Subject: Ball-shaped quadcopter for drone soccer

Hello,

We sell sports and technology kits to schools and clubs from a catalogue. Many of them now play drone soccer indoors, and we need our own caged ball quadcopter for it. We expect to sell 3,000 a year. It is a middle-priced product: cost matters, but a ball that breaks in its first term costs us more.

It flies on 3-inch propellers. It may measure up to 260 mm across anywhere and weigh up to 280 g without battery. It must lift another 180 g: the pack and, for some customers, a small camera. Schools already own the packs: four lithium cells, 14.8 V (16.8 V full), 1,300 mAh, up to 75 x 35 x 35 mm, with an XT30 connector. Please aim for 150 W in a hover and at least four minutes in the air.

Players ram each other on purpose. The cage has to keep other balls and the floor off the propellers. Falls of 2 m onto a hall floor are routine. Such a fall may cost a cheap piece of the cage, but not the structure or electronics inside. Teachers must be able to replace a broken piece with hand tools, from a small stock of spares. Halls can reach 40 °C.

The ball must stand level on the floor for take-off. Pilots fly by eye, so they must see from across the hall which way it points and whose team it is on.

Clubs like to fit their own electronics and motors. Keep to the usual patterns: control boards on M2 holes 20 x 20 mm apart, motors on four M2 holes on a 12 mm circle.

We have a general workshop for metal and plastics, electronics assembly, and the usual outside suppliers for castings, pressings, rubber, springs, textiles, composites and finishing.

Kind regards,
Product manager, school sports range

---

**1. What the game asks of the ball**

The brief allows 280 g without battery. The ball comes to about 283 g with its wires. With 180 g of payload, and 27 g kept for the blade guards and other parts it still needs, I calculate with 0.49 kg at take-off.
- Weight: 0.49 x 9.81 = 4.8 N.
- A 2 m fall: 4.8 x 2 = 9.6 J.
- Ideal hover power over four 76 mm discs: 4.8^1.5 / √(2 x 1.2 x 0.0182) = 50 W. The 150 W target therefore needs one third overall efficiency.

**2. The propellers set the ball's size**

Each motor sits 61 mm from the centre, so neighbouring axes are 86.3 mm apart. The blades reach 38.1 mm, which leaves 10 mm between tips and about 9 mm to the cage. A smaller ball would use up one of these gaps. A 260 mm ball would give the blades 15 mm more room, but its longer struts would add weight and yield further in a hit. The cage comes out at about 230 mm over its corners.

**3. Twelve equal pieces, not two half shells**

Two half shells need a mould for up to 260 mm, and one broken strut scraps half the cage. I divide the ball into twelve pentagon modules, each within a 120 mm circle. One tool makes all 36,000 a year, and a school stocks one shape of module, with links and pins. Eleven modules are blue; a white one marks the tail.

The modules are polycarbonate, for toughness. Ring struts are 5 wide and 5.3 deep, round outside and channelled inside to save plastic. Legs grow to 6.5 x 6.5 where they meet. The ball stands on its bottom pentagon.

**4. A solid link at each seam**

A snap tongue would be quicker to fit. But splitting the joint's depth into two sprung fingers halves its bending strength, and the seams take the hits. So a solid glass-filled nylon link, 3.5 x 4.9 mm, fills a pocket in both legs, with a 2 mm coiled spring pin through each. I estimate 1,180 N mm in the link for 100 N on a seam: 1,180 / (3.5 x 4.9² / 6) = 84 MPa, against about 110 for moist nylon.

**5. Hanging the frame on level struts**

The five lower pentagons have level top sides, all 17 mm below the centre. A flat frame clamped there puts 16 mm motors and their blades near the ball's widest plane. At the equator itself the struts slope, so a flat plate has nothing level to hold.

Bolting through a strut would leave 2.8 of its 5 mm. Five soft TPU clips wrap the struts instead, each closed over a frame tip by an M2 screw.

**6. An aluminium frame is too heavy**

The frame is also the speed controller's heat sink, and aluminium 7075-T6 spreads heat far better than laminate. But a frame and battery plate of aluminium weigh 63 g and would bring the ball to about 310 g with its wires. In carbon laminate, at 1.6 g/cm³, they weigh 36 g, so the weight limit decides for laminate. The top plate stays aluminium: laminate would save under 1 g there, and would grip the light board's press nuts poorly.

At 3 mm thick, I estimate 400 MPa at an arm's root in a 2 m fall. The outer plies are cloth with its fibres along the arms, which should bear about 600 MPa in bending; a sample has to prove it. The inner plies lie at 45° to them, for the two braces to the side clips. At 2 mm the same load would give 400 x (3/2)² = 900 MPa.

**7. Direct drive**

Gears would add teeth to strip in a crash, so each propeller sits on an outrunner motor.

| | Needed | Available |
|---|---|---|
| Hover at 0.44 kg, 18,000 rpm | 5 A x 2.65 mN m/A = 0.013 N m | 0.03 N m rated |
| Peak, 35,000 rpm | 0.013 x (35/18)² = 0.05 N m | 0.05 N m for short bursts |

At the full 0.49 kg each rotor must lift 1.2 N. With about 4 N at 35,000 rpm, that takes 35,000 x √(1.2 / 4) = 19,000 rpm and 0.015 N m. There is no margin at the peak, so it is for one rotor speeding up against the others. The two motors on one diagonal turn against the two on the other, so their torques cancel.

Wound stators, magnets and bearings are bought; the metal parts around them are turned or headed. Two 2 x 5 x 2.5 bearings sit 9 mm apart, centre to centre. Two M2 screws carry the torque from bell to propeller. A drive fit, 0.008 to 0.020 mm tight, holds the bell on its shaft against about 4 N of thrust.

**8. Pack below, boards above**

On top, the pack would foul the blades: a corner of a 75 x 35 pack lies 26 mm from a motor axis, and the blades reach 38. It hangs under the frame instead, on a plate with a rubber pad and two crossed straps. Its 35 x 35 end passes through a pentagon window, which is 61 mm across.

The speed controller is the lowest board of the stack. A cross-shaped silicone pad, 2 mm thick and squeezed to 1.6, leads its heat into the frame; it needs a filled grade of about 3 W/mK. In a hover I estimate 2 W of heat, and 2 K/W through the pad, 12 along the laminate and 10 into the moving air. That makes 2 x 24 = 48 K, or 88 °C in a 40 °C hall, against 150 °C for the transistors. An aluminium frame would run some 24 K cooler. The flight controller rides on rubber grommets above. The light board sits on the top plate.

**9. Wires in a crash**

Phase wires lie on the arms under cloth tape, and the frame's top edges are broken by 0.3 mm for them. The battery leads pass the rear right arm in short silicone sleeves. Should one chafe through, only a fuse stands between the pack and a short, so a 30 A blade fuse sits on the plug's plus pin. It pulls out toward the back, within reach through the window beside it. The space above the rear left arm stays free for a USB plug.

**10. Showing the tail**

Twelve addressable LEDs sit in a translucent TPU bar below the white module. The light board drives them. Both teams fly the same ball, so a button on this board steps through the team colours, and the board keeps the last one chosen. With the motors disarmed, a pencil reaches the button through the top window.

**Making**
- Cage modules: moulded along the pentagon's axis with 1° draft and no slides. The cross holes are drilled in a jig.
- Links, clips, tail light, propellers: injection moulded. Both hands of propeller need a mould.
- Frame, top plate, battery plate: routed from sheet, with rounded inside corners for the cutter. The composites supplier cuts the two laminate ones, as their dust harms lungs and electronics.
- Motor bases and bell caps: turned, then milled and anodised. Flux rings: turned from tube.
- Shafts: headed, grooved, hardened and ground.
- Pads and insulating film: die-cut.
- Speed controller, flight controller and light board: FR4 boards, populated in the electronics shop.
- Bought: pins, screws, posts, stators, magnets, bearings, receiver, LED strip, colour button, connectors, fuse, straps.

**Assembly**
1. Build and balance the bells. Fit bearings and stators to the bases, then add bell, shim and E-clip.
2. Set the board studs in the frame; screw on motors and posts.
3. Fit film, thermal pad, both controllers, top plate and light board.
4. Add receiver, battery plate, pad, straps and the battery plug with its fuse. Secure the wiring. Test, then fit the propellers.
5. Pin the six lower modules together; snap in the tail light.
6. Lower the frame in, push on the five clips and bolt them.
7. Plug in the light strip; seat and pin the upper modules.

To replace a module, drive out its five pins and lift it outward. One in the lower ring also needs its frame clip undone, and the two at the tail need the light's fork pulled off their seam.

**Check against the brief**
- 3,000 a year: met for the modules; 2,000 hours a year leave 200 s for each, and a moulding takes under a minute. Drilling and pinning 180,000 cross holes still has to be timed.
- 260 mm: met, about 230 over the corners.
- 280 g: missed; about 277 g on estimate, plus 6 g of wires. The fuse is 3 g of that, and the blade guards, stronger corners and a nose light will add to it. Question to the buyer: may these and the fuse come on top?
- 180 g payload: to be tested. The 40 A current limit should give about 12 N, 2.5 times the weight. The camera's weight is allowed for, but it has no mount yet; that needs the camera's size and holes from the buyer.
- Pack and XT30: met; the pack's end is 49 mm over its corners, the window 61, and the plug an XT30.
- 150 W: to be tested, and doubtful at 0.49 kg. The shafts take 4 x 0.015 N m x 1,990 rad/s = 119 W, so motors and controller would have to be 80% efficient, and more once the blade guards cost thrust. A flatter propeller pitch has to be worked out.
- Four minutes: to be tested. Even at 180 W, 80% of the pack gives 1.3 x 0.8 x 14.8 x 60 / 180 = 5 minutes.
- Keeping balls and floor off the blades: missed for hard hits. A seam gives an estimated 12.6 N/mm, so a point hit of ½ x 12.6 x 9² = 510 N mm, or 0.5 J, closes the gap. That is this ball at 1.4 m/s. The frame must carry a guard round each propeller that stops the cage short of the blades in a ram, yet breaks before the arms do in a fall; its stiffness, the load on the arms and the room it takes from the 9 mm gap have to be worked out.
- 2 m fall: to be tested. The frame's margin is thin: laminate snaps without bending first, and the braces to the side clips lie at 45° to its outer plies, and their stress is still to be worked out. A cage corner bears only about 60 N, which over the 9 mm gap stops at best 0.5 J of the 9.6, so expect to replace modules. Routine falls would soon use up a small stock, so the corners must be strengthened.
- 40 °C: to be tested, above all the speed controller in still air and in long climbs. At the rated 12 A instead of 5, its heat could reach 2 x (12/5)² = 11.5 W, or 276 K if held, so it needs a temperature cut-back, which isn't in the model yet.
- Repair with hand tools: met for the cage, with five pins a module, and for the propellers, with two screws each. Motors and the speed controller also need a soldering iron.
- Standing level: met; the flat pentagon reaches 33 mm from the axis, on which the pack hangs.
- Direction and team visible: light, colour button and white module fitted; the range is to be tested. Team colour from ahead: missed, as the LEDs face backward; it needs a second light at the nose.
- 20 x 20 and 12 mm patterns: met, with 2.2 mm holes for M2.
- Price: not costed; that must be done before release.

Still open: the tail light's fork pulls off at about 8 N, so it needs a narrower mouth to hold in a ram. Pulling the plug or the fuse is the only hard cut, and both lie inside the cage; one that works from outside has to be added. The fuse's 30 A rating has to be tested against the 40 A limit and a short. The windows admit a hand, so disarm before reaching in; the blade guards must keep fingers out too, and their loss of thrust be tested.

The model that follows still has bare blades. The guards hold up its release, and so do the other changes named above and the buyer's answer on the weight.

design.py (build123d, millimetres) builds the pieces and their assembly, and ends with product, the parts list, where each made piece names the folder of its shop programs. Its other words: bodies: what moves as one, the first standing still; joins: how the copies of a body hold; joints: a tree, each at 0 in the pose drawn; cables: drawn only; order: each copy with the way it comes from, and how far; show: about six seconds of the product at work; yearly: how many are made in a year; spec: the ratings, loads, sizes and flows of such a product; drives: what moves each axis; tools: tool points with their payload; balances: it walks, flies, swims or balances; tolerances: datums, sizes and fits that matter, by piece. Part 1 of 2:

FILE: design.py
"""Drone-soccer ball: a 3-inch quadcopter in a cage of twelve pentagon modules on pinned links. The nose is +y."""
from math import atan, cos, degrees, hypot, pi, radians, sin, sqrt, tan

from build123d import *


# ---- Cage: a truncated icosahedron
PENTAGON_SIDE = 48
LEG_PAIR = 41  # two legs, from one pentagon to the next
STRUT_W = 5
STRUT_OUT, STRUT_IN = 2.5, 2.8  # outside and inside the strut's axis
STRUT_ROUND, RIM_ROUND = 2.2, 0.9
CROTCH_R, WINDOW_R, KNEE_R = 4, 3, 8
CHANNEL_W, CHANNEL_ROUND, STRUT_ROOF = 1.2, 0.45, 2.8
RIB_PITCH, RIB_T, RIB_PROUD = 9.6, 1.2, 0.4
DRAFT = 1
SOCKET_L, SOCKET_RAMP, SOCKET_W, SOCKET_OUT, SOCKET_ROUND = 11.5, 5, 6.5, 2.7, 2.4
SOCKET_IN = 3.8
POCKET_L, POCKET_RAMP, POCKET_W, POCKET_TOP = 10.7, 4, 3.8, 1.1  # takes half a link
LINK_L, LINK_W, LINK_LEAD_IN = 20.6, 3.5, 0.5
CATCH_AT, CATCH_Z, CATCH_D = 6, -1.2, 2  # a cross hole through each leg and its link
CAGE_PIN_L, CAGE_PIN_BORE, CAGE_PIN_GRIP = 6, 1.5, 0.04  # coiled spring pin, drawn as its hole closes it

ICOSA_EDGE = 2 * PENTAGON_SIDE + LEG_PAIR
TILT = degrees(atan(2))  # between neighbouring modules
LEG_SLOPE = TILT / 2
SEAM_R = ICOSA_EDGE / 2 / tan(radians(LEG_SLOPE))
CORNER_R = PENTAGON_SIDE / 2 / sin(radians(36))
APOTHEM = CORNER_R * cos(radians(36))
RING_Z = (SEAM_R - CORNER_R * sin(radians(LEG_SLOPE))) / cos(radians(LEG_SLOPE))
CENTRE_Z = RING_Z + STRUT_OUT
SEAM = Rot(0, LEG_SLOPE, 0) * Pos(0, 0, SEAM_R)  # a leg's end: x along the leg, z outward
CATCHES = [Rot(0, 0, 72 * k) * SEAM * Pos(-CATCH_AT, 0, CATCH_Z) * Rot(90, 0, 0) for k in range(5)]
BELT_R = RING_Z * sin(radians(TILT)) + APOTHEM * cos(radians(TILT))  # the five level struts that carry the frame
BELT_Z = CENTRE_Z - RING_Z * cos(radians(TILT)) + APOTHEM * sin(radians(TILT))

# ---- Frame
FRAME_T = 3
DECK_Z = BELT_Z + FRAME_T / 2
MOTOR_R = 122 / 2
MOTOR_PCD, MOTOR_PAD_D, MOTOR_RELIEF_D = 12, 19, 5.5
HUB_SIDE, HUB_CORNER = 50, 9
ARM_W, BRACE_W, TIP_D, FRAME_FILLET = 11, 7.5, 9, 4
TIP_R, TIP_SHIFT = 97.5, 14  # a clip's screw: out to its strut, and along it
M2_CLEAR, M2_SINK_D, SUNK_BY = 2.2, 4.6, 0.06
EDGE_BREAK = 0.3
WIRE_SLOT_AT, WIRE_SLOT = (21.2, -11), (8, 3.4)  # passes the receiver's plug
LEDGE_REACH, LEDGE_W, TIE_SLOT = 34, 15.5, (5, 2.2)  # beside the rear left arm, under the capacitor
CLIP_W, CLIP_WALL, CLIP_SQUEEZE, FLAP_T = 9, 1.4, 0.2, 2
FLAP_LEAD_IN = 1.4
NUT_BOSS_D, NUT_BOSS_H, NUT_FLATS = 7, 1.5, 4

# ---- Tail light
TAIL_R, TAIL_T, TAIL_H, TAIL_SWEEP, TAIL_DRAFT = 101, 5, 7.5, 39, 2
TAIL_TAB_T, TAIL_TAB_D = 2, 7
TAIL_Z = BELT_Z - FRAME_T / 2 - FLAP_T - TAIL_TAB_T  # underside of the bar
STEM_W, STEM_FOOT_W, STEM_FLARE = 8, 5.5, 7
STEM_DRAFT = 3  # of the stem's back, beside which the mould shuts
FORK_D = 13.6
FORK_PLAY, FORK_MOUTH, FORK_THROAT, FORK_FLARE = 0.1, 4, 4.4, 40
FORK_SINK = (SOCKET_IN - SOCKET_OUT) / 2  # from the legs' axis to the middle of their section
FORK_R = (SEAM_R - FORK_SINK) * cos(radians(LEG_SLOPE))
FORK_Z = CENTRE_Z - (SEAM_R - FORK_SINK) * sin(radians(LEG_SLOPE)) - TAIL_Z
STRIP_SLOT_W, STRIP_FLOOR, STRIP_SWEEP = 2, 1.5, 33
STRIP_R = TAIL_R - TAIL_T / 2
STRIP_H, STRIP_T, LED_SIDE, LED_T, LED_COUNT = 5, 0.4, 3.5, 1.3, 12
STRIP_IN, STRIP_SOCKET_AT = STRIP_R - STRIP_SLOT_W / 2 + 0.1, 31  # the strip's back, and the bearing of the socket on it

# ---- Motor 1406; heights from the frame's top
FOOT_T, LOBE_D, FOOT_HUB_D, FOOT_FILLET = 3, 4, 9, 1.6
COLLAR_D, TUBE_D, TUBE_BORE = 7.6, 6.6, 4.2
STATOR_D, STATOR_H, STATOR_Z, SLOTS = 14, 6, 5.5, 9
STATOR_TOP = STATOR_Z + STATOR_H
YOKE_D, TOOTH_W, SHOE_T, SLOT_GAP = 8.2, 1.3, 0.6, 1
COIL_FROM, COIL_TO, COIL_T = 4.3, 6.2, 0.8
BEARING_D, BEARING_W, BEARING_PRESS = 5, 2.5, 0.01  # MR52ZZ
RACE_IN_D, RACE_OUT_D, BALL_PCD, BALL_D, BALLS, SHIELD_T = 3, 4.1, 3.5, 1, 6, 0.15
BELL_D, BELL_BORE, BELL_Z, BELL_H = 18.4, 16.8, 4.5, 8.5
POLES, MAGNET_W, MAGNET_T, BOND = 12, 3.2, 1.2, 0.02  # they leave an air gap of 0.18
STATOR_PLAY, SPIGOT_PRESS, COMB_H, COMB_PLAY = 0.02, 0.04, 1.2, 0.1
PUTTY_T, PUTTY_ARC = 0.8, 16
CAP_BORE, CAP_CEILING, CAP_RIM_Z, CAP_CONE_Z, CAP_TOP = 15.1, 13.2, 14.2, 15.4, 16
CAP_HUB_D, CAP_SEAT_D, CAP_HUB_Z = 7.8, 8.6, 12.4
CAP_WINDOWS, CAP_WINDOW_R, CAP_WINDOW_W, CAP_WINDOW_ARC = 6, 6.1, 2.5, 22
SHAFT_D, SHAFT_SLIP, PIN_D, PIN_L = 2, 0.005, 1.48, 4
SHAFT_PRESS, PRESS_LEAD_L, PRESS_LEAD_ANGLE = 0.02, 0.3, 15  # the drive fit, H6/s6, that holds the bell on its shaft, and its ground lead-in
SHAFT_COLLAR_D = 2.9
SHIM_D, SHIM_T = 3, 0.3  # picked from 0.2 to 0.4 for an end float of 0.05 to 0.1
E_CLIP_D, E_CLIP_T, GROOVE_D, GROOVE_W, SHAFT_TAIL = 4, 0.4, 1.5, 0.45, 0.8  # DIN 6799 1.5
LEAD_IN = 0.2

# ---- Propeller 3 x 5 inch, three blades
PROP_HUB_D, PROP_HUB_H, PROP_SCREWS, PROP_BORE = 9.5, 5, 5, 1.5
BLADES, BLADE_EDGE, CAMBER = 3, 0.4, 0.04
BLADE_NOSE, BLADE_TAPER = 0.25, 8  # the round nose's share of the chord, and the power by which the section thins to its trailing edge
# radius, chord, blade angle, thickness, sweep, height; 35 degrees at three quarters of the radius is a pitch of 127
# The sections' middles lie close to one radius, so that their own pull hardly bends the root.
BLADE = [(3.7, 5, 36, 2.1, 0, 3), (10, 9, 39, 1.5, 0.1, 3.1), (17, 11.3, 39, 1.3, 0.2, 3.2), (23, 11.3, 38, 1.2, 0.1, 3.3),
         (29, 10, 35, 1.15, -0.2, 3.4), (34, 8, 31, 1.1, -0.6, 3.4), (37.9, 5.4, 28, 1.1, -1.1, 3.4)]  # the outer third keeps a wall over 1
# name, bearing of the arm, hand (1 is anticlockwise from above), bearing of the first blade
ROTORS = [("front right", 45, 1, 80), ("front left", 135, -1, 54), ("rear left", 225, 1, 60), ("rear right", 315, -1, 118)]

# ---- Board stack, set cornerwise: its x points to the front right motor; heights from the frame's top
STACK = Pos(0, 0, DECK_Z) * Rot(0, 0, 45)
STACK_HOLES, POST_HOLES = 20, 30.5
NUT_H = 1.6
SLEEVE_D, SLEEVE_L, SLEEVE_HEAD_H = 3, 5, 1
SPACER_D, SPACER_H, SPACER_SHANK_D, SPACER_SHANK_L, SPACER_KNURL = 4.4, 1, 3.2, 0.9, 0.06
POST_D, POST_H = 4, 10
ESC_SPAN, ESC_ARM_W, ESC_TAIL, ESC_T = 38, 25, 25.5, 1.6  # the tail carries the battery's pads and the shunts
FILM_T, FILM_NOTCH, FILM_CORNER = 0.2, 5, 1
GAP_PAD_SPAN, GAP_PAD_W, GAP_PAD_T, GAP_PAD_ROOM = 24, 6, 2, 0.3  # a cross that runs between the processors to the four bridges
FC_SIDE, FC_T, FC_Z, FC_HOLE = 28, 1, 6.4, 4
GROMMET_D = 5.4
TOP_SIDE, TOP_T, TOP_EAR_D, TOP_WINDOW = 28, 1, 6.5, 10
TOP_NOTCH, TOP_NOTCH_R = 12, 2.5  # over the flight controller's two sockets
LIGHT_SIDE, LIGHT_T, BOARD_CORNER = 25, 1, 2.5
ESC_Z, LIGHT_Z = NUT_H, POST_H + TOP_T + SPACER_H
ESC_TOP, FC_TOP, LIGHT_TOP = ESC_Z + ESC_T, FC_Z + FC_T, LIGHT_Z + LIGHT_T
PHASE_PAD_R, PHASE_PITCH = 17.5, 4.1
BATTERY_PADS, LEAD_HOLE = [(-9.4, -22.4), (9.4, -22.4)], 2.4  # plus, minus
CAP_PADS = [(-17.2, -7.6), (-17.2, -11.1)]  # plus, minus
HARNESS_PADS = [(7.6 + 1.7 * (k // 2), 17.7 - 1.7 * (k % 2)) for k in range(6)] + [(11.4, 14.3)]
HARNESS_WAYS = len(HARNESS_PADS)
RECEIVER_PADS = [(12.8, -5.6 + 1.8 * k) for k in range(3)]
LIGHT_PADS = [(-1.8 + 1.8 * k, -12.8) for k in range(3)]
STRIP_PADS = [(-11.3, -5.6 + 1.8 * k) for k in range(3)]
BUZZER_AT, BUZZER_SIDE, BUZZER_H = (0, 2.2), 9.6, 5
BUTTON_AT, BUTTON_SIDE, BUTTON_BODY_H, BUTTON_D, BUTTON_H = (8.6, 0), 6, 3.5, 3.5, 5
SH_DEEP, SH_HIGH, SH_PLUG_OUT, SH_SETBACK, SH_GRIP = 4.3, 2.9, 2, 0.8, 0.04  # JST SH, 1 mm pitch
CAPACITOR_D, CAPACITOR_L, CAPACITOR_X = 8, 20, -20.5
CAPACITOR_Y = CAPACITOR_D / 2 - LEDGE_W  # with its tie it leaves the arm free for a Micro-B plug, 10.6 x 8.5
RECEIVER = (11, 22, 3)

# ---- Battery holder, under the frame
LEG_POSTS, LEG_POST_D, LEG_POST_H = 34, 3.5, 12
TRAY_SIDE, TRAY_T, TRAY_CORNER = 42, 2, 4
TRAY_WINDOW = (20, 26)
TRAY_Z = DECK_Z - FRAME_T - LEG_POST_H - TRAY_T
PAD, PAD_T, PAD_CORNER = (29, 40), 2, 3
STRAP_W, STRAP_T, STRAP_LAP, LONG_STRAP_X = 14, 1.5, 4, 6
# the inside of each empty loop, from the middle of the tray's top
CROSS_LOOP = [(21, 0), (28.5, -7), (25, -22), (11, -33), (-6, -33), (-21, -23), (-26, -7), (-21, 0)]
LONG_LOOP = [(21, 0), (34, -8), (35, -25), (18, -38), (-14, -42), (-34, -32), (-35, -10), (-21, 0)]
XT30, XT30_PINS, XT30_AT = (10.2, 5.2, 13), 5, (44.5, -60, CENTRE_Z - 49)
XT30_PLUS, XT30_MINUS = -1, 1  # along x: plus at the square side, minus at the round one
FUSE_HOLDER, FUSE, FUSE_AT = (12, 14, 6.5), (10.9, 8.8, 3.8), (-7, 4)  # on the plug's plus pin, clear of the minus lead
TAPE_T, TAPE_L, TAPE_ARCH, TAPE_R = 0.25, 14, 1.4, 41
PHASE_D, LEAD_D, SIGNAL_D = 1.2, 2.6, 0.6
CAPACITOR_TIE_R, LEAD_TIE_R, TIE_W, TIE_T, TIE_HEAD = 29.5, 40, 2.5, 1, (4.5, 4.5, 3.5)
LEAD_SLEEVE_D, LEAD_SLEEVE_L, LEAD_SLOPE = 3.8, 10, 22
LEAD_X, LEAD_Z = ARM_W / 2 + TAPE_T + LEAD_SLEEVE_D / 2, -0.8  # the sleeved battery leads slope down past the taped flanks of the rear right arm

UP, DOWN = (Align.CENTER, Align.CENTER, Align.MIN), (Align.CENTER, Align.CENTER, Align.MAX)


def polar(r, angle):
    return r * cos(radians(angle)), r * sin(radians(angle))


def square(side):
    return [(x * side / 2, y * side / 2) for x, y in ((1, 1), (-1, 1), (-1, -1), (1, -1))]


def flat(place):
    return place.position.X, place.position.Y


# nose, left, rear left, rear right and right clip: x points to the strut
CLIPS = [Rot(0, 0, 90 + 72 * k) * Pos(TIP_R, side * TIP_SHIFT, BELT_Z) for k, side in enumerate((0, -1, -1, 1, 1))]
MOTORS = [Rot(0, 0, arm) * Pos(MOTOR_R, 0, DECK_Z) for _, arm, _, _ in ROTORS]
STRIP_SOCKET = Rot(0, 0, STRIP_SOCKET_AT - 90) * Pos(STRIP_IN + 0.1, 0, STRIP_H) * Rot(0, 0, -90) * Rot(90, 0, 0)  # on the strip, its mouth upward
RECEIVER_SOCKET = Pos(0, -RECEIVER[1] / 2, 0) * Rot(180, 0, 0)
BRACES = [(0, 0), (1, 0), (1, 1), (2, 2), (3, 3), (0, 4)]  # motor, clip


# ---------------------------------------------------------------- cage
def dome(offset):
    """All that lies under a module's ring and legs, offset outward from the struts' axes."""
    knee = CORNER_R + offset * tan(radians(LEG_SLOPE / 2))
    reach = 2.5 * CORNER_R
    foot = RING_Z + offset - (reach - knee) * tan(radians(LEG_SLOPE))
    with BuildPart() as solid:
        for k in range(5):
            with BuildSketch(Plane.XZ.rotated((0, 0, 72 * k))) as side:
                Polygon((-2 * reach, foot), (reach, foot), (knee, RING_Z + offset), (-2 * reach, RING_Z + offset), align=None)
                fillet(side.vertices().group_by(Axis.Y)[-1].sort_by(Axis.X)[-1], KNEE_R + offset)
            extrude(amount=2 * reach, both=True, mode=Mode.INTERSECT if k else Mode.ADD)
    return solid.part


def web_plan(width, crotch, window, reach):
    """Ring and legs seen along the module's axis."""
    with BuildSketch() as plan:
        RegularPolygon(APOTHEM + width / 2, 5, major_radius=False)
        with PolarLocations(0, 5):
            Rectangle(reach, width, align=(Align.MIN, Align.CENTER))
        fillet([v for v in plan.vertices() if hypot(v.X, v.Y) < reach], crotch)
        with BuildSketch(mode=Mode.SUBTRACT) as opening:
            RegularPolygon(APOTHEM - width / 2, 5, major_radius=False)
            fillet(opening.vertices(), window)
    return plan.sketch


def leg_section(width, top, round_r, low=-STRUT_IN, rim=RIM_ROUND):
    """A drafted section with a round back and eased rims."""
    lean = tan(radians(1.5 * DRAFT))
    with BuildSketch() as section:
        Polygon(*[(s * (width / 2 - lean * (z + STRUT_IN)), z) for s, z in ((-1, low), (1, low), (1, top), (-1, top))], align=None)
        fillet(section.vertices().group_by(Axis.Y)[0], rim)
        fillet(section.vertices().group_by(Axis.Y)[-1], round_r)
    return section.sketch


def leg_plane(k, along=0):
    """Across leg k, so far beyond its seam."""
    return Plane(Rot(0, 0, 72 * k) * SEAM * Plane.YZ.offset(along).location)


def shoulders(web, way, reach):
    """The edges between a web's flanks and its outer (1) or inner (-1) face."""
    backs = [e for f in web.faces() if way * f.normal_at().Z > 0.8 for e in f.edges()]
    flanks = [e for f in web.faces() if abs(f.normal_at().Z) < 0.1 and hypot(f.center().X, f.center().Y) < reach - 1 for e in f.edges()]
    return [e for e in backs if e in flanks]


def module_solid():
    """The module before it is cored out."""
    drop, reach = 14, SEAM.position.X - 8
    with BuildPart() as solid:
        with BuildSketch(Plane.XY.offset(RING_Z - STRUT_IN - drop)):
            add(web_plan(STRUT_W + 2 * drop * tan(radians(DRAFT)), CROTCH_R, WINDOW_R, reach))
        extrude(amount=drop + 8, taper=DRAFT)
        add(dome(STRUT_OUT), mode=Mode.INTERSECT)
        add(dome(-STRUT_IN), mode=Mode.SUBTRACT)
        for way, radius in ((1, STRUT_ROUND), (-1, RIM_ROUND)):
            fillet(shoulders(solid.part, way, reach), radius)
        socket = leg_section(SOCKET_W, SOCKET_OUT, SOCKET_ROUND, -SOCKET_IN)
        for k in range(5):
            with BuildSketch(leg_plane(k), leg_plane(k, -SOCKET_L)):
                add(socket)
            with BuildSketch(leg_plane(k, -SOCKET_L - SOCKET_RAMP)):
                add(leg_section(STRUT_W - 0.3, STRUT_OUT - 0.15, STRUT_ROUND - 0.1, 0.15 - STRUT_IN))
            loft(ruled=True)
    return solid.part


def module_hollow():
    """Channels and link pockets on the inside, less the ribs that cross the channels."""
    drop, reach = 14, SEAM.position.X - 6
    with BuildPart() as hollow:
        with BuildSketch(Plane.XY.offset(RING_Z - STRUT_IN - drop)):
            add(web_plan(CHANNEL_W + 2 * drop * tan(radians(DRAFT)), CROTCH_R + 1, WINDOW_R + 1, reach))
        extrude(amount=drop + 6, taper=DRAFT)
        add(dome(STRUT_OUT - STRUT_ROOF), mode=Mode.INTERSECT)
        add(dome(-SOCKET_IN - 1), mode=Mode.SUBTRACT)
        fillet(shoulders(hollow.part, 1, reach), CHANNEL_ROUND)
        for k in range(5):
            with BuildSketch(leg_plane(k, -POCKET_L)):
                add(leg_section(POCKET_W, POCKET_TOP, CHANNEL_ROUND, -SOCKET_IN - 1, 0.1))
            extrude(amount=POCKET_L + 1)
            with BuildSketch(leg_plane(k, -POCKET_L)):
                add(leg_section(POCKET_W, POCKET_TOP, CHANNEL_ROUND, -SOCKET_IN - 1, 0.1))
            with BuildSketch(leg_plane(k, -POCKET_L - POCKET_RAMP)):
                add(leg_section(CHANNEL_W - 0.1, STRUT_OUT - STRUT_ROOF - 0.1, CHANNEL_ROUND, -SOCKET_IN - 1, 0.1))
            loft(ruled=True)
        with BuildSketch(Plane.XY.offset(RING_Z + STRUT_OUT)):
            with PolarLocations(APOTHEM, 5, 36), GridLocations(0, RIB_PITCH, 1, 4):
                Rectangle(STRUT_W, RIB_T + 0.2)
        extrude(amount=-STRUT_OUT - STRUT_IN - RIB_PROUD, taper=DRAFT, mode=Mode.SUBTRACT)
    return hollow.part


def module_moulding():
    with BuildPart() as moulding:
        add(module_solid())
        with BuildSketch(Plane.XY.offset(RING_Z - STRUT_IN)):
            with PolarLocations(APOTHEM, 5, 36), GridLocations(0, RIB_PITCH, 1, 4):
                Rectangle(CHANNEL_W, RIB_T)
        extrude(amount=-RIB_PROUD)
        add(module_hollow(), mode=Mode.SUBTRACT)
    return moulding.part


def make_cage_module():
    with BuildPart() as module:
        add(module_moulding())
        with Locations(*CATCHES):
            Hole(CATCH_D / 2, SOCKET_W)
    return module.part


def make_cage_link():
    """A solid splice that bears on the roofs of two legs' pockets and is pinned to both."""
    with BuildPart() as link:
        with BuildSketch(Plane.XZ) as side:
            with Locations((0, POCKET_TOP)):
                Rectangle(LINK_L, POCKET_TOP + SOCKET_IN, align=(Align.CENTER, Align.MAX))
            fillet(side.vertices().group_by(Axis.Y)[0], 3 * LINK_LEAD_IN)
            with Locations((-CATCH_AT, CATCH_Z), (CATCH_AT, CATCH_Z)):
                Circle(CATCH_D / 2, mode=Mode.SUBTRACT)
        extrude(amount=LINK_W / 2, both=True)
        chamfer(link.edges().group_by(Axis.Z)[-1], LINK_LEAD_IN)
    return link.part


def strut_outline(grow=0):
    """A level strut's section as its clip sees it."""
    with BuildSketch() as section:
        with Locations(Pos(BELT_R - TIP_R, 0) * Rot(0, 0, TILT - 180)):
            add(leg_section(STRUT_W, STRUT_OUT, STRUT_ROUND))
        if grow:
            offset(amount=grow)
    return section.sketch


def clip_room(length):
    """What a clip leaves free: a little less than the strut, a groove for its ribs, and the frame's tip."""
    with BuildPart() as room:
        with BuildSketch(Plane.XZ):
            add(strut_outline(-CLIP_SQUEEZE))
            with Locations(Pos(BELT_R - TIP_R, 0) * Rot(0, 0, TILT - 180) * Pos(0, -STRUT_IN)):
                Rectangle(CHANNEL_W + 0.3, 2 * RIB_PROUD + 0.4)
            Rectangle(2 * (BELT_R - TIP_R), FRAME_T)
        extrude(amount=length / 2, both=True)
    return room.part


def flap_lead_in():
    """Flares the mouth between a clip's flaps, so that they ride over the strut."""
    tip, gap = -CLIP_W / 2, FRAME_T / 2
    with BuildPart() as flare:
        with BuildSketch(Plane.XZ):
            Polygon((tip, -gap - FLAP_LEAD_IN), (tip + FLAP_LEAD_IN + gap, 0), (tip, gap + FLAP_LEAD_IN), align=None)
        extrude(amount=CLIP_W, both=True)
    return flare.part


def nut_pocket(depth):
    with BuildPart() as pocket:
        with BuildSketch(Plane.XY.offset(FRAME_T / 2 + FLAP_T)):
            RegularPolygon(NUT_FLATS / 2 + 0.05, 6, major_radius=False)
        extrude(amount=depth)
    return pocket.part


def make_frame_clip():
    """Wraps a strut; its two flaps are bolted over a tip of the frame."""
    with BuildPart() as clip:
        for y in (-CLIP_W / 2, 0, CLIP_W / 2):
            lean = abs(y) * tan(radians(2 * DRAFT))
            with BuildSketch(Plane.XZ.offset(y)):
                add(strut_outline(CLIP_WALL - lean))
                with Locations((-CLIP_W / 2 - 1, 0)):
                    Rectangle(BELT_R - TIP_R + CLIP_W / 2, FRAME_T + 2 * (FLAP_T - lean), align=(Align.MIN, Align.CENTER))
        loft(ruled=True)
        with BuildSketch():
            SlotCenterPoint((BELT_R - TIP_R, 0), (0, 0), CLIP_W - 0.2)
        extrude(amount=CLIP_W, both=True, mode=Mode.INTERSECT)
        with Locations((0, 0, FRAME_T / 2)):
            Cylinder(NUT_BOSS_D / 2, FLAP_T + NUT_BOSS_H, align=UP)
        add([clip_room(CLIP_W + 2), flap_lead_in(), nut_pocket(NUT_BOSS_H)], mode=Mode.SUBTRACT)
        Hole(M2_CLEAR / 2)
    return clip.part


def stem_front():
    """The tail light's stem seen from behind."""
    bottom = FORK_Z - FORK_D / 2 - 1
    with BuildSketch() as front:
        Polygon((0, bottom), (STEM_FOOT_W / 2, bottom), (STEM_W / 2, -STEM_FLARE / 3), (STEM_W / 2 + STEM_FLARE, 0), (0, 0), align=None)
        fillet([v for v in front.vertices() if bottom < v.Y < 0], STEM_FLARE)
        mirror(about=Plane.YZ)
    return front.sketch


def stem_side():
    """The stem and its fork in a plane through the ball's axis: radius, height."""
    back, fork = TAIL_R - TAIL_T, FORK_D / 2
    with BuildSketch() as side:
        Polygon((back, 0), (back + FORK_Z * tan(radians(STEM_DRAFT)), FORK_Z), (FORK_R + fork, FORK_Z), (TAIL_R, 0), align=None)
        with Locations((FORK_R, FORK_Z)):
            Circle(fork)
    return side.sketch


def strip_slot(top):
    lean = top * tan(radians(TAIL_DRAFT / 2))
    with BuildPart() as slot:
        with BuildSketch(Plane.XZ.rotated((0, 0, -90 - STRIP_SWEEP - 3))):
            with Locations((STRIP_R, STRIP_FLOOR)):
                Polygon((-STRIP_SLOT_W / 2, 0), (STRIP_SLOT_W / 2, 0), (STRIP_SLOT_W / 2 + lean, top), (-STRIP_SLOT_W / 2 - lean, top), align=None)
        revolve(axis=Axis.Z, revolution_arc=2 * STRIP_SWEEP + 6)
    return slot.part


def fork_bore():
    """The section of the seam that the fork closes round."""
    with BuildSketch(Plane.YZ) as bore:
        with Locations(Pos(-FORK_R, FORK_Z) * Rot(0, 0, 90 + LEG_SLOPE) * Pos(0, FORK_SINK)):
            add(leg_section(SOCKET_W, SOCKET_OUT, SOCKET_ROUND, -SOCKET_IN))
        offset(amount=FORK_PLAY)
    return bore.sketch


def make_tail_light():
    """A translucent bar for the light strip, with a stem whose fork snaps round the strut below."""
    lean, fork = TAIL_H * tan(radians(TAIL_DRAFT)), FORK_D / 2
    with BuildPart() as stem:
        with BuildSketch(Plane.XZ.rotated((0, 0, -105))):
            add(stem_side())
        revolve(axis=Axis.Z, revolution_arc=30)
        with BuildSketch(Plane.XZ):
            add(stem_front())
        extrude(amount=TAIL_R + 1, mode=Mode.INTERSECT)
        extrude(fork_bore(), amount=STEM_W, both=True, mode=Mode.SUBTRACT)
        with BuildSketch(Plane.YZ):
            half, flare = FORK_MOUTH / 2, fork * tan(radians(FORK_FLARE))
            with Locations((-FORK_R, FORK_Z)):
                Rectangle(FORK_MOUTH, FORK_D, align=(Align.CENTER, Align.MAX))
                Polygon((half, -FORK_THROAT), (-half, -FORK_THROAT), (-half - flare, -FORK_THROAT - fork), (half + flare, -FORK_THROAT - fork), align=None)
        extrude(amount=STEM_W, both=True, mode=Mode.SUBTRACT)
    with BuildPart() as holder:
        with BuildSketch(Plane.XZ.rotated((0, 0, -90 - TAIL_SWEEP))) as bar:
            Polygon((TAIL_R - TAIL_T, 0), (TAIL_R, 0), (TAIL_R - lean, TAIL_H), (TAIL_R - TAIL_T + lean, TAIL_H), align=None)
            fillet(bar.vertices().group_by(Axis.Y)[-1], 0.6)
        revolve(axis=Axis.Z, revolution_arc=2 * TAIL_SWEEP)
        for side in (-1, 1):
            with Locations(Pos(*polar(STRIP_R, side * TAIL_SWEEP - 90), TAIL_TAB_T) * Rot(0, 0, side * TAIL_SWEEP + 90 - 90 * side) * Rot(0, -35, 0)):
                Box(2 * TAIL_H, 2 * TAIL_T, 3 * TAIL_H, align=(Align.MIN, Align.CENTER, Align.MIN), mode=Mode.SUBTRACT)
        with BuildSketch():
            for side, clip in ((-1, CLIPS[2]), (1, CLIPS[3])):
                add(bar_between(polar(STRIP_R, side * (TAIL_SWEEP - 1) - 90), flat(clip), TAIL_T - 0.6))
                with Locations(flat(clip)):
                    Circle(TAIL_TAB_D / 2)
        extrude(amount=TAIL_TAB_T)
        add(stem.part)
        add(strip_slot(TAIL_H), mode=Mode.SUBTRACT)
        with BuildSketch(Plane.XY.rotated((0, 0, STRIP_SOCKET_AT - 90)).offset(STRIP_FLOOR)):
            with Locations((TAIL_R - TAIL_T, 0)):
                Rectangle(TAIL_T - 1, 5.6)  # a notch for the strip's socket
        extrude(amount=TAIL_H, taper=-DRAFT, mode=Mode.SUBTRACT)
        with Locations(flat(CLIPS[2]), flat(CLIPS[3])):
            Hole(M2_CLEAR / 2)
    return holder.part


# ---------------------------------------------------------------- plates
def bar_between(a, b, width):
    a, b = Vector(a), Vector(b)
    with BuildSketch() as bar:
        with Locations((a + b) / 2):
            Rectangle((b - a).length, width, rotation=(b - a).get_signed_angle(Vector(1, 0)))
    return bar.sketch


def frame_outline():
    with BuildSketch() as outline:
        RectangleRounded(HUB_SIDE, HUB_SIDE, HUB_CORNER, rotation=45)
        for motor in MOTORS:
            add(bar_between((0, 0), flat(motor), ARM_W))
        with Locations(Rot(0, 0, 225)):
            RectangleRounded(LEDGE_REACH, LEDGE_W, FRAME_FILLET / 2, align=(Align.MIN, Align.MIN))
        for motor, clip in BRACES:
            add(bar_between(flat(MOTORS[motor]), flat(CLIPS[clip]), BRACE_W))
        with Locations(*map(flat, MOTORS)):
            Circle(MOTOR_PAD_D / 2)
        with Locations(*map(flat, CLIPS)):
            Circle(TIP_D / 2)
        offset(amount=FRAME_FILLET)
        offset(amount=-FRAME_FILLET)
    return outline.sketch


def make_frame():
    with BuildPart() as frame:
        with BuildSketch(Plane.XY.offset(-FRAME_T)):
            add(frame_outline())
            with Locations(Rot(0, 0, 45) * Pos(WIRE_SLOT_AT)):
                SlotOverall(*WIRE_SLOT, rotation=90, mode=Mode.SUBTRACT)
            with Locations(Rot(0, 0, 225) * Pos(CAPACITOR_TIE_R, (ARM_W + TIE_SLOT[1]) / 2)):
                SlotOverall(*TIE_SLOT, mode=Mode.SUBTRACT)
        extrude(amount=FRAME_T)
        chamfer(frame.edges().group_by(Axis.Z)[-1], EDGE_BREAK)
        with Locations(*map(flat, MOTORS)):
            Hole(MOTOR_RELIEF_D / 2)
            with PolarLocations(MOTOR_PCD / 2, 4):
                Hole(M2_CLEAR / 2)
        with Locations(*map(flat, CLIPS)):
            Hole(M2_CLEAR / 2)
        with Locations(Rot(0, 0, 45)), Locations(*square(STACK_HOLES), *square(POST_HOLES)):
            Hole(M2_CLEAR / 2)
        with Locations(*square(LEG_POSTS)):
            CounterSinkHole(M2_CLEAR / 2, M2_SINK_D / 2, counter_sink_angle=90)
    return frame.part


def make_top_plate():
    with BuildPart() as plate:
        with BuildSketch():
            Rectangle(TOP_SIDE, TOP_SIDE)
            with PolarLocations(0, 2, 45, 180):
                SlotCenterToCenter(POST_HOLES * sqrt(2), TOP_EAR_D)
            offset(amount=FRAME_FILLET)
            offset(amount=-FRAME_FILLET)
            Circle(TOP_WINDOW / 2, mode=Mode.SUBTRACT)
            with Locations((0, TOP_SIDE / 2), (-TOP_SIDE / 2, 0)):
                RectangleRounded(TOP_NOTCH, TOP_NOTCH, TOP_NOTCH_R, mode=Mode.SUBTRACT)
        extrude(amount=TOP_T)
        with Locations(*square(POST_HOLES)):
            Hole(M2_CLEAR / 2)
        with Locations(*square(STACK_HOLES)):
            Hole(SPACER_SHANK_D / 2)
    return plate.part


def make_battery_plate():
    """Its screws are sunk, so that no head presses on the pack."""
    with BuildPart() as plate:
        with BuildSketch():
            RectangleRounded(TRAY_SIDE, TRAY_SIDE, TRAY_CORNER)
            RectangleRounded(*TRAY_WINDOW, TRAY_CORNER, mode=Mode.SUBTRACT)
        extrude(amount=TRAY_T)
        with Locations((0, 0, TRAY_T)), Locations(*square(LEG_POSTS)):
            CounterSinkHole(M2_CLEAR / 2, M2_SINK_D / 2, counter_sink_angle=90)
    return plate.part


def insulator_outline():
    """A square with a notch from each corner, for a post and a nut, and a lobe under the speed controller's tail."""
    edge, half = ESC_SPAN / 2, FILM_NOTCH / 2
    foot = STACK_HOLES / 2 - half * sqrt(2)
    quarter = [(edge, edge - half * sqrt(2)), (STACK_HOLES / 2, foot), (foot, STACK_HOLES / 2), (edge - half * sqrt(2), edge)]
    points = [flat(Rot(0, 0, 90 * k) * Pos(point)) for k in range(4) for point in quarter]
    return [*points[:12], (-ESC_ARM_W / 2, -HUB_SIDE / 2), (ESC_ARM_W / 2, -HUB_SIDE / 2), *points[12:]]


def thermal_pad_outline(room=0):
    """A cross, with so much room all round."""
    end, half = GAP_PAD_SPAN / 2 + room, GAP_PAD_W / 2 + room
    return [flat(Rot(0, 0, 90 * k) * Pos(point)) for k in range(4) for point in ((end, -half), (end, half), (half, half))]


def make_insulator():
    """Keeps the speed controller's solder joints off the frame, which conducts."""
    with BuildPart() as film:
        with BuildSketch() as outline:
            Polygon(*insulator_outline(), align=None)
            Polygon(*thermal_pad_outline(GAP_PAD_ROOM), align=None, mode=Mode.SUBTRACT)
            fillet(outline.vertices(), FILM_CORNER)
        extrude(amount=FILM_T)
    return film.part


def make_thermal_pad():
    """Leads the speed controller's heat into the frame."""
    with BuildPart() as pad:
        with BuildSketch() as outline:
            Polygon(*thermal_pad_outline(), align=None)
            fillet(outline.vertices(), FILM_CORNER)
        extrude(amount=GAP_PAD_T)
    return pad.part


def make_battery_pad():
    with BuildPart() as pad:
        with BuildSketch():
            RectangleRounded(*PAD, PAD_CORNER)
        extrude(amount=PAD_T)
    return pad.part


# ---------------------------------------------------------------- motor
def turned(*points):
    """A half section (radius, height), for a revolve about z."""
    with BuildSketch(Plane.XZ) as half:
        Polygon(*points, align=None)
    return half.sketch


def foot_outline():
    with BuildSketch() as outline:
        Circle(FOOT_HUB_D / 2)
        with PolarLocations(0, 2, 45, 180):
            SlotCenterToCenter(MOTOR_PCD, LOBE_D)
        fillet([v for v in outline.vertices() if hypot(v.X, v.Y) < FOOT_HUB_D / 2 + 0.01], FOOT_FILLET)
    return outline.sketch


def make_motor_base():
    seat, bore, tube = (BEARING_D - BEARING_PRESS) / 2, TUBE_BORE / 2, TUBE_D / 2
    with BuildPart() as base:
        extrude(foot_outline(), amount=FOOT_T)
        revolve(turned((0, FOOT_T), (COLLAR_D / 2, FOOT_T), (COLLAR_D / 2, STATOR_Z), (tube, STATOR_Z), (tube, STATOR_TOP - LEAD_IN), (tube - LEAD_IN, STATOR_TOP), (0, STATOR_TOP)), Axis.Z)
        revolve(turned((0, 0), (seat + LEAD_IN, 0), (seat, LEAD_IN), (seat, BEARING_W), (bore, BEARING_W), (bore, STATOR_TOP - BEARING_W), (seat, STATOR_TOP - BEARING_W),
                       (seat, STATOR_TOP - LEAD_IN), (seat + LEAD_IN, STATOR_TOP), (0, STATOR_TOP)), Axis.Z, mode=Mode.SUBTRACT)
        with PolarLocations(MOTOR_PCD / 2, 4, 45):
            Hole(1)  # M2 on a 12 mm circle
    return base.part


def make_stator_core():
    with BuildPart() as core:
        with BuildSketch(Plane.XY.offset(STATOR_Z)):
            Circle(STATOR_D / 2)
            Circle(STATOR_D / 2 - SHOE_T, mode=Mode.SUBTRACT)
            with PolarLocations(STATOR_D / 2, SLOTS, 180 / SLOTS):
                Rectangle(2, SLOT_GAP, mode=Mode.SUBTRACT)
            Circle(YOKE_D / 2)
            with PolarLocations(0, SLOTS):
                Rectangle(STATOR_D / 2 - SHOE_T / 2, TOOTH_W, align=(Align.MIN, Align.CENTER))
            Circle((TUBE_D + STATOR_PLAY) / 2, mode=Mode.SUBTRACT)
        extrude(amount=STATOR_H)
    return core.part


def make_winding():
    """Nine coils, and the ring of their crossovers and star point."""
    with BuildPart() as winding:
        for k in range(SLOTS):
            with BuildSketch(Plane(Rot(0, 0, 360 / SLOTS * k) * Plane.YZ.offset(COIL_FROM).location)):
                with Locations((0, STATOR_Z + STATOR_H / 2)):
                    RectangleRounded(TOOTH_W + 2 * COIL_T, STATOR_H + 2 * COIL_T + 0.6, COIL_T + 0.4)
                    Rectangle(TOOTH_W, STATOR_H, mode=Mode.SUBTRACT)
            extrude(amount=COIL_TO - COIL_FROM - 0.1)
        revolve(turned((COIL_FROM + 0.3, STATOR_Z - 1.6), (COIL_TO - 0.4, STATOR_Z - 1.6), (COIL_TO - 0.4, STATOR_Z - 0.7), (COIL_FROM + 0.3, STATOR_Z - 0.7)), Axis.Z)
    return winding.part


def make_outer_ring():
    """With its balls and both shields."""
    with BuildPart() as ring:
        add(make_ring(BEARING_D, RACE_OUT_D, BEARING_W))
        with Locations((0, 0, SHIELD_T), (0, 0, BEARING_W - 2 * SHIELD_T)):
            add(make_ring(RACE_OUT_D, RACE_IN_D + 0.1, SHIELD_T))
        with Locations((0, 0, BEARING_W / 2)), PolarLocations(BALL_PCD / 2, BALLS):
            Sphere(BALL_D / 2, rotation=(0, 0, 180))
    return ring.part


def make_inner_ring():
    with BuildPart() as ring:
        add(make_ring(RACE_IN_D, SHAFT_D, BEARING_W))
        with Locations((0, 0, BEARING_W / 2)):
            Torus(BALL_PCD / 2, BALL_D / 2 + 0.01, mode=Mode.SUBTRACT)
    return ring.part


def make_ring(outside, bore, height):
    """Shims, sleeves and posts."""
    with BuildPart() as ring:
        with BuildSketch():
            Circle(outside / 2)
            Circle(bore / 2, mode=Mode.SUBTRACT)
        extrude(amount=height)
    return ring.part


def make_flux_ring():
    bore, out = BELL_BORE / 2, BELL_D / 2
    with BuildPart() as ring:
        revolve(turned((bore, 0), (out - LEAD_IN, 0), (out, LEAD_IN), (out, BELL_H), (bore + LEAD_IN, BELL_H), (bore, BELL_H - LEAD_IN)), Axis.Z)
    return ring.part


def make_magnet():
    with BuildPart() as magnet:
        with BuildSketch():
            Circle(BELL_BORE / 2 - BOND)
            Circle(BELL_BORE / 2 - BOND - MAGNET_T, mode=Mode.SUBTRACT)
            Rectangle(BELL_D, MAGNET_W, align=(Align.MIN, Align.CENTER), mode=Mode.INTERSECT)
        extrude(amount=STATOR_H)
    return magnet.part


def make_putty():
    """Each bell is spun and balanced to G2.5 with a dab in the ring's skirt."""
    bore = BELL_BORE / 2
    with BuildPart() as putty:
        revolve(turned((bore - PUTTY_T, 0), (bore, -PUTTY_T), (bore, 0)), Axis.Z, PUTTY_ARC)
    return putty.part


def cap_window():
    with BuildSketch() as window:
        SlotArc(Edge.make_circle(CAP_WINDOW_R, start_angle=-CAP_WINDOW_ARC / 2, end_angle=CAP_WINDOW_ARC / 2), CAP_WINDOW_W)
    return window.sketch


def make_bell_cap():
    """Its spigot is pressed into the flux ring up to the rim, and ends in a comb that spaces the magnets; their epoxy bonds them to both."""
    shaft, spigot, rim, comb = SHAFT_D / 2, (BELL_BORE + SPIGOT_PRESS) / 2, BELL_Z + BELL_H, STATOR_TOP - COMB_H
    with BuildPart() as cap:
        revolve(turned((shaft, CAP_HUB_Z + LEAD_IN), (shaft + LEAD_IN, CAP_HUB_Z), (CAP_HUB_D / 2, CAP_HUB_Z), (CAP_HUB_D / 2, CAP_CEILING),
                       (CAP_BORE / 2, CAP_CEILING), (CAP_BORE / 2, comb), (spigot, comb), (spigot, rim), (BELL_D / 2, rim), (BELL_D / 2, CAP_RIM_Z - 0.4),
                       (BELL_D / 2 - 0.4, CAP_RIM_Z), (CAP_SEAT_D / 2 + 0.6, CAP_CONE_Z), (CAP_SEAT_D / 2, CAP_TOP), (shaft, CAP_TOP)), Axis.Z)
        with BuildSketch(Plane.XY.offset(comb)):
            with PolarLocations(spigot, POLES):
                Rectangle(3, MAGNET_W + COMB_PLAY)
        extrude(amount=COMB_H, mode=Mode.SUBTRACT)
        with BuildSketch(Plane.XY.offset(CAP_TOP)):
            with PolarLocations(0, CAP_WINDOWS):
                add(cap_window())
        extrude(amount=CAP_HUB_Z - CAP_TOP, mode=Mode.SUBTRACT)
        with GridLocations(0, PROP_SCREWS, 1, 2):
            Hole(1, CAP_TOP)  # M2, for the propeller
    return cap.part


def make_shaft():
    """Its collar stops it in the cap, and bears on the upper bearing's inner ring."""
    r, groove, end, top = SHAFT_D / 2, -SHIM_T - GROOVE_W, -SHIM_T - GROOVE_W - SHAFT_TAIL, CAP_TOP + PIN_L
    press, journal = r + SHAFT_PRESS / 2, r - SHAFT_SLIP / 2
    nose, nose_z = press - PRESS_LEAD_L * tan(radians(PRESS_LEAD_ANGLE)), CAP_TOP - LEAD_IN
    with BuildPart() as shaft:
        revolve(turned((0, end), (journal - LEAD_IN, end), (journal, end + LEAD_IN), (journal, groove), (GROOVE_D / 2, groove), (GROOVE_D / 2, -SHIM_T), (journal, -SHIM_T),
                       (journal, STATOR_TOP), (SHAFT_COLLAR_D / 2, STATOR_TOP), (SHAFT_COLLAR_D / 2, CAP_HUB_Z), (press, CAP_HUB_Z),
                       (press, nose_z - PRESS_LEAD_L), (nose, nose_z), (PIN_D / 2, CAP_TOP), (PIN_D / 2, top - LEAD_IN), (PIN_D / 2 - LEAD_IN, top), (0, top)), Axis.Z)
    return shaft.part


def make_e_clip():
    with BuildPart() as clip:
        with BuildSketch():
            Circle(E_CLIP_D / 2)
            Circle(GROOVE_D / 2, mode=Mode.SUBTRACT)
            Polygon((0, -0.55), (E_CLIP_D / 2, -0.9), (E_CLIP_D / 2, 0.9), (0, 0.55), align=None, mode=Mode.SUBTRACT)
        extrude(amount=E_CLIP_T)
    return clip.part


# ---------------------------------------------------------------- propeller
def camber_line(station, hand, steps=16):
    """(y, z, half thickness) from the trailing to the leading edge of a blade that points along x."""
    _, chord, angle, thick, sweep, height = station
    line = []
    for s in (sin(pi / 2 * k / steps) for k in range(steps + 1)):
        aft, along, full = 1 - s, (s - 0.5) * chord, thick / cos(radians(angle))
        if aft < BLADE_NOSE:
            deep = full * sqrt(1 - (1 - aft / BLADE_NOSE) ** 2)
        else:
            deep = full - (full - BLADE_EDGE) * ((aft - BLADE_NOSE) / (1 - BLADE_NOSE)) ** BLADE_TAPER
        line.append((hand * (sweep + along * cos(radians(angle))), height + along * sin(radians(angle)) + CAMBER * chord * sin(pi * s), deep / 2))
    return line


def make_propeller(hand=1, bore=PROP_BORE):
    with BuildPart() as blade:
        for station in BLADE:
            line = camber_line(station, hand)
            skin = [(y, z + t) for y, z, t in line] + [(y, z - t) for y, z, t in line[-2::-1]]
            with BuildSketch(Plane.YZ.offset(station[0])):
                with BuildLine():
                    add(Edge.make_spline([Vector(point) for point in skin], parameters=list(range(len(skin)))))
                    Line(skin[-1], skin[0])
                make_face()
        loft()
    with BuildPart() as propeller:
        with BuildSketch(Plane.XY.offset(PROP_HUB_H / 2)):
            Circle(PROP_HUB_D / 2)
        extrude(amount=PROP_HUB_H / 2, both=True, taper=DRAFT)
        with PolarLocations(0, BLADES):
            add(blade.part)
        Hole(bore / 2)
        with GridLocations(0, PROP_SCREWS, 1, 2):
            Hole(M2_CLEAR / 2)
    return propeller.part


def make_propeller_ccw():
    return make_propeller(1)


def make_propeller_cw():
    return make_propeller(-1)


# ---------------------------------------------------------------- boards
def make_speed_controller():
    with BuildPart() as board:
        with BuildSketch() as outline:
            Rectangle(ESC_SPAN, ESC_ARM_W)
            with Locations((0, -ESC_TAIL)):
                Rectangle(ESC_ARM_W, ESC_TAIL + ESC_SPAN / 2, align=(Align.CENTER, Align.MIN))
            fillet(outline.vertices(), 1)
        extrude(amount=ESC_T)
        with Locations(*square(STACK_HOLES)):
            Hole(M2_CLEAR / 2)
        with Locations(*BATTERY_PADS):
            Hole(LEAD_HOLE / 2)
    return board.part


def make_flight_controller():
    with BuildPart() as board:
        with BuildSketch():
            RectangleRounded(FC_SIDE, FC_SIDE, BOARD_CORNER)
        extrude(amount=FC_T)
        with Locations(*square(STACK_HOLES)):
            Hole(FC_HOLE / 2)
    return board.part


def make_light_board():
    with BuildPart() as board:
        with BuildSketch():
            RectangleRounded(LIGHT_SIDE, LIGHT_SIDE, BOARD_CORNER)
        extrude(amount=LIGHT_T)
        with Locations(*square(STACK_HOLES)):
            Hole(M2_CLEAR / 2)
    return board.part


# ---------------------------------------------------------------- bought parts
def make_cap_screw(length):
    """ISO 4762 M2."""
    with BuildPart() as screw:
        revolve(turned((0, -length), (0.76, -length), (1, 0.24 - length), (1, 0), (1.9, 0), (1.9, 1.8), (1.75, 2), (0, 2)), Axis.Z)
        with BuildSketch(Plane.XY.offset(2)):
            RegularPolygon(0.75, 6, major_radius=False)
        extrude(amount=-1.1, mode=Mode.SUBTRACT)
    return screw.part


def make_sunk_screw(length):
    """ISO 10642 M2."""
    with BuildPart() as screw:
        revolve(turned((0, -length), (0.8, -length), (1, 0.2 - length), (1, -1.24), (2.24, 0), (0, 0)), Axis.Z)
        with BuildSketch():
            RegularPolygon(0.65, 6, major_radius=False)
        extrude(amount=-0.88, mode=Mode.SUBTRACT)
    return screw.part


def make_nut():
    """ISO 4032 M2."""
    with BuildPart() as nut:
        with BuildSketch():
            RegularPolygon(NUT_FLATS / 2, 6, major_radius=False)
        extrude(amount=NUT_H)
        Hole(1)
    return nut.part


def make_lock_nut():
    """ISO 10511 M2."""
    with BuildPart() as nut:
        with BuildSketch():
            RegularPolygon(NUT_FLATS / 2, 6, major_radius=False)
        extrude(amount=NUT_H)
        revolve(turned((0, NUT_H), (1.9, NUT_H), (1.6, 2.2), (0, 2.2)), Axis.Z)
        Hole(1)
    return nut.part


def make_sleeve_nut():
    """Its barrel passes through a grommet and stops on the speed controller, which sets the rubber's squeeze."""
    barrel, head, top = SLEEVE_D / 2, GROMMET_D / 2, SLEEVE_L + SLEEVE_HEAD_H
    with BuildPart() as nut:
        revolve(turned((1, 0), (barrel - 0.1, 0), (barrel, 0.3), (barrel, SLEEVE_L), (head, SLEEVE_L), (head, top - 0.3), (head - 0.3, top), (1, top)), Axis.Z)
        with BuildSketch(Plane.XY.offset(top)):
            RegularPolygon(1.02, 6, major_radius=False)
        extrude(amount=-1.5, mode=Mode.SUBTRACT)
    return nut.part


def make_press_nut():
    """Its knurled shank is pressed into the top plate; its body is the light board's spacer."""
    shank = (SPACER_SHANK_D + SPACER_KNURL) / 2
    with BuildPart() as nut:
        revolve(turned((1, -SPACER_SHANK_L), (shank - LEAD_IN, -SPACER_SHANK_L), (shank, LEAD_IN - SPACER_SHANK_L), (shank, 0), (SPACER_D / 2, 0), (SPACER_D / 2, SPACER_H), (1, SPACER_H)), Axis.Z)
    return nut.part


def make_cage_pin():
    """ISO 8751, 2 x 6."""
    bore, out, end = CAGE_PIN_BORE / 2, (CATCH_D + CAGE_PIN_GRIP) / 2, CAGE_PIN_L / 2
    with BuildPart() as pin:
        revolve(turned((bore, -end), (out - 0.1, -end), (out, 0.4 - end), (out, end - 0.4), (out - 0.1, end), (bore, end)), Axis.Z)
    return pin.part


def make_grommet():
    bore, out, board = SLEEVE_D / 2, GROMMET_D / 2, FC_Z - ESC_TOP
    with BuildPart() as grommet:
        revolve(turned((bore, 0), (out, 0), (out, board), (FC_HOLE / 2, board), (FC_HOLE / 2, board + FC_T), (out, board + FC_T), (out, SLEEVE_L), (bore, SLEEVE_L)), Axis.Z)
    return grommet.part


def make_buzzer():
    with BuildPart() as buzzer:
        Box(BUZZER_SIDE, BUZZER_SIDE, BUZZER_H, align=UP)
        chamfer(buzzer.edges().filter_by(Axis.Z), 0.8)
        with Locations((0, 0, BUZZER_H)):
            Hole(0.9, 1.5)
    return buzzer.part


def make_colour_button():
    """Steps through the team colours."""
    with BuildPart() as button:
        Box(BUTTON_SIDE, BUTTON_SIDE, BUTTON_BODY_H, align=UP)
        Cylinder(BUTTON_D / 2, BUTTON_H, align=UP)
    return button.part


def socket_room(ways):
    with BuildPart() as room:
        with Locations((0, 0, 0.6)):
            Box(ways + 0.7, 3, 1.8, align=(Align.CENTER, Align.MAX, Align.MIN))
    return room.part


def make_socket(ways):
    """JST SH side-entry socket; its mouth is at the origin and faces +y."""
    with BuildPart() as socket:
        Box(ways + 2, SH_DEEP, SH_HIGH, align=(Align.CENTER, Align.MAX, Align.MIN))
        add(socket_room(ways), mode=Mode.SUBTRACT)
    return socket.part


def make_plug(ways):
    """JST SH plug."""
    with BuildPart() as plug:
        with Locations((0, 0, 0.6)):
            Box(ways + 0.7 + SH_GRIP, 3, 1.8, align=(Align.CENTER, Align.MAX, Align.MIN))
        with Locations((0, 0, 0.2)):
            Box(ways + 2, SH_PLUG_OUT, SH_HIGH - 0.3, align=(Align.CENTER, Align.MIN, Align.MIN))
    return plug.part


def make_capacitor():
    """The can lies along -x; its leads are bent aside, and down onto their pads."""
    pitch, drop = CAP_PADS[0][1] - CAP_PADS[1][1], CAPACITOR_D / 2 - ESC_TOP
    with BuildPart() as capacitor:
        with BuildSketch(Plane.YZ):
            Circle(CAPACITOR_D / 2)
        extrude(amount=-CAPACITOR_L)
        fillet(capacitor.edges().filter_by(GeomType.CIRCLE), 0.6)
        for side, (x, y) in zip((1, -1), CAP_PADS):
            root, pad = Vector(-0.3, side * pitch / 2), Vector(x - CAPACITOR_X, y - CAPACITOR_Y)
            with Locations(Plane(root, z_dir=pad - root).location):
                Cylinder(0.3, (pad - root).length + 0.2, align=UP)
            with Locations((pad.X, pad.Y, -drop)):
                Cone(0.9, 0.5, drop + 0.5, align=UP)
    return capacitor.part

def make_receiver():
    with BuildPart() as receiver:
        Box(*RECEIVER, align=DOWN)
        fillet(receiver.edges().filter_by(Axis.Y), 1)
        add(RECEIVER_SOCKET * socket_room(3), mode=Mode.SUBTRACT)
    return receiver.part


def make_battery_plug():
    """XT30 plug: two pins 5 apart in a shroud that is round at minus and square at plus."""
    wide, thick, long = XT30
    with BuildPart() as plug:
        with BuildSketch() as shroud:
            Rectangle(wide, thick)
            fillet([v for v in shroud.vertices() if v.X * XT30_MINUS > 0], thick / 2 - 0.3)
            fillet([v for v in shroud.vertices() if v.X * XT30_PLUS > 0], 0.5)
        extrude(amount=-long)
        with BuildSketch(Plane.XY.offset(-long)):
            add(shroud.sketch)
            offset(amount=-0.45)
        extrude(amount=6, mode=Mode.SUBTRACT)
        with GridLocations(XT30_PINS, 0, 2, 1):
            Cylinder(1, long - 1, align=DOWN)
    return plug.part


def make_fuse():
    """A blade fuse in its holder; it pulls out along -y."""
    with BuildPart() as fuse:
        Box(*FUSE_HOLDER, align=UP)
        with Locations((0, -FUSE_HOLDER[1] / 2, FUSE_HOLDER[2] / 2)):
            Box(*FUSE, align=(Align.CENTER, Align.MAX, Align.CENTER))
    return fuse.part


def make_light_strip():
    with BuildPart() as strip:
        with BuildSketch(Plane.XZ.rotated((0, 0, -90 - STRIP_SWEEP))):
            with Locations((STRIP_IN, 0)):
                Rectangle(STRIP_T, STRIP_H, align=(Align.MIN, Align.MIN))
        revolve(axis=Axis.Z, revolution_arc=2 * STRIP_SWEEP)
        with Locations((0, 0, STRIP_H / 2)), PolarLocations(STRIP_IN + STRIP_T + LED_T / 2 - 0.1, LED_COUNT, -90 - STRIP_SWEEP * (1 - 1 / LED_COUNT), 2 * STRIP_SWEEP):
            Box(LED_T + 0.1, LED_SIDE, LED_SIDE)
        add(STRIP_SOCKET * make_socket(3))
    return strip.part


def make_strap(loop, hump=0):
    """An empty hook-and-loop strap: it lies across the tray, over the other strap if it has a hump, and its ends overlap in the loop."""
    over = [(-STRAP_W, 0), (-STRAP_W / 2, hump), (STRAP_W / 2, hump), (STRAP_W, 0)] if hump else []
    with BuildPart() as strap:
        with BuildSketch(Plane.XZ):
            with BuildLine():
                Polyline(loop[-1], *over, loop[0])
                Spline(*loop, tangents=((1, 0), (1, 0)), tangent_scalars=(1, 1))
            inside = make_face()
            offset(amount=2 * STRAP_T)
            with Locations((0, -STRAP_LAP)):
                Rectangle(TRAY_SIDE, TRAY_SIDE, align=(Align.MIN, Align.MAX), mode=Mode.INTERSECT)
            offset(inside, amount=STRAP_T, mode=Mode.ADD)
            add(inside, mode=Mode.SUBTRACT)
        extrude(amount=STRAP_W / 2, both=True)
    return strap.part


def make_tape(width):
    """Cloth tape round an arm and the wires on it."""
    with BuildPart() as tape:
        with BuildSketch(Plane.YZ):
            inside = Polygon((-width / 2, -FRAME_T), (width / 2, -FRAME_T), (width / 2, 0), (width / 2 - 0.8, TAPE_ARCH), (0.8 - width / 2, TAPE_ARCH), (-width / 2, 0), align=None)
            offset(amount=TAPE_T)
            add(inside, mode=Mode.SUBTRACT)
        extrude(amount=TAPE_L / 2, both=True)
    return tape.part


def make_tie(right, left, bundle, tape=0, arch=0):
    """A cable tie round the frame from y = right to left, over its tape, and what lies against it: (y, z, diameter) each. Its head is underneath."""
    bottom = -FRAME_T - tape
    with BuildSketch(Plane.YZ) as loop:
        Polygon((right - tape, bottom), (left + tape, bottom), (left + tape, arch + tape), (right - tape, arch + tape), align=None)
        for y, z, d in bundle:
            with Locations((y, z)):
                Circle(d / 2)
        inside = make_hull()
        offset(amount=TIE_T)
        add(inside, mode=Mode.SUBTRACT)
    with BuildPart() as tie:
        extrude(loop.sketch, amount=TIE_W / 2, both=True)
        with Locations((0, (right + left) / 2, bottom - TIE_T / 2)):
            Box(*TIE_HEAD, align=DOWN)
    return tie.part


# ---------------------------------------------------------------- places
BALL = Pos(0, 0, CENTRE_Z)
UPPER = [BALL * Rot(0, 0, 72 * k - 90) * Rot(0, TILT, 0) * Rot(0, 0, 180) for k in range(5)]
LOWER = [BALL * Rot(0, 0, 72 * k + 90) * Rot(0, 180 - TILT, 0) for k in range(5)]
# in the order of assembly: bottom, lower ring, four of the upper ring, top, and the white one over the tail
MODULES = [BALL * Rot(0, 0, 90) * Rot(0, 180, 180), *LOWER, *UPPER[1:], BALL * Rot(0, 0, -90), UPPER[0]]
LEG_ENDS = [(m, place * Rot(0, 0, 72 * k) * SEAM) for m, place in enumerate(MODULES) for k in range(5)]
LINKS = [(a, b, here) for b, here in LEG_ENDS for a, there in LEG_ENDS if a < b and (here.position - there.position).length < 1]
CAGE_PINS = [place * Pos(side * CATCH_AT, 0, CATCH_Z) * Rot(90, 0, 0) for _, _, place in LINKS for side in (1, -1)]  # in the earlier module, in the later one
BELLS = [Pos(motor.position) * Rot(0, 0, rotor[3]) for motor, rotor in zip(MOTORS, ROTORS)]
FLIP = Rot(180, 0, 0)
HARNESS_SOCKET = STACK * Pos(0, FC_SIDE / 2 - SH_SETBACK, FC_TOP)
LIGHT_SOCKET = STACK * Pos(0, SH_SETBACK - LIGHT_SIDE / 2, LIGHT_TOP) * Rot(0, 0, 180)
LEAD_SLEEVES = [STACK * Pos(side * LEAD_X, -LEAD_TIE_R, LEAD_Z) * Rot(90 + LEAD_SLOPE, 0, 0) * Pos(0, 0, -LEAD_SLEEVE_L / 2) for side in (-1, 1)]  # plus, minus
STRIP, UNDER_HUB = Pos(0, 0, TAIL_Z + STRIP_FLOOR), STACK * Pos(0, 0, -FRAME_T)


def on_brace(motor, clip, share):
    a, b = Vector(flat(MOTORS[motor])), Vector(flat(CLIPS[clip]))
    return Pos(a + (b - a) * share + Vector(0, 0, DECK_Z)) * Rot(0, 0, (b - a).get_signed_angle(Vector(1, 0)))


def on_stack(side, z):
    return [STACK * Pos(x, y, z) for x, y in square(side)]


if __name__ == "__main__":
    module, link, cage_pin, clip = make_cage_module(), make_cage_link(), make_cage_pin(), make_frame_clip()
    base, core, winding, flux_ring, magnet = make_motor_base(), make_stator_core(), make_winding(), make_flux_ring(), make_magnet()
    cap, shaft, e_clip, shim = make_bell_cap(), make_shaft(), make_e_clip(), make_ring(SHIM_D, SHAFT_D + 0.05, SHIM_T)
    outer_ring, inner_ring, putty = make_outer_ring(), make_inner_ring(), make_putty()
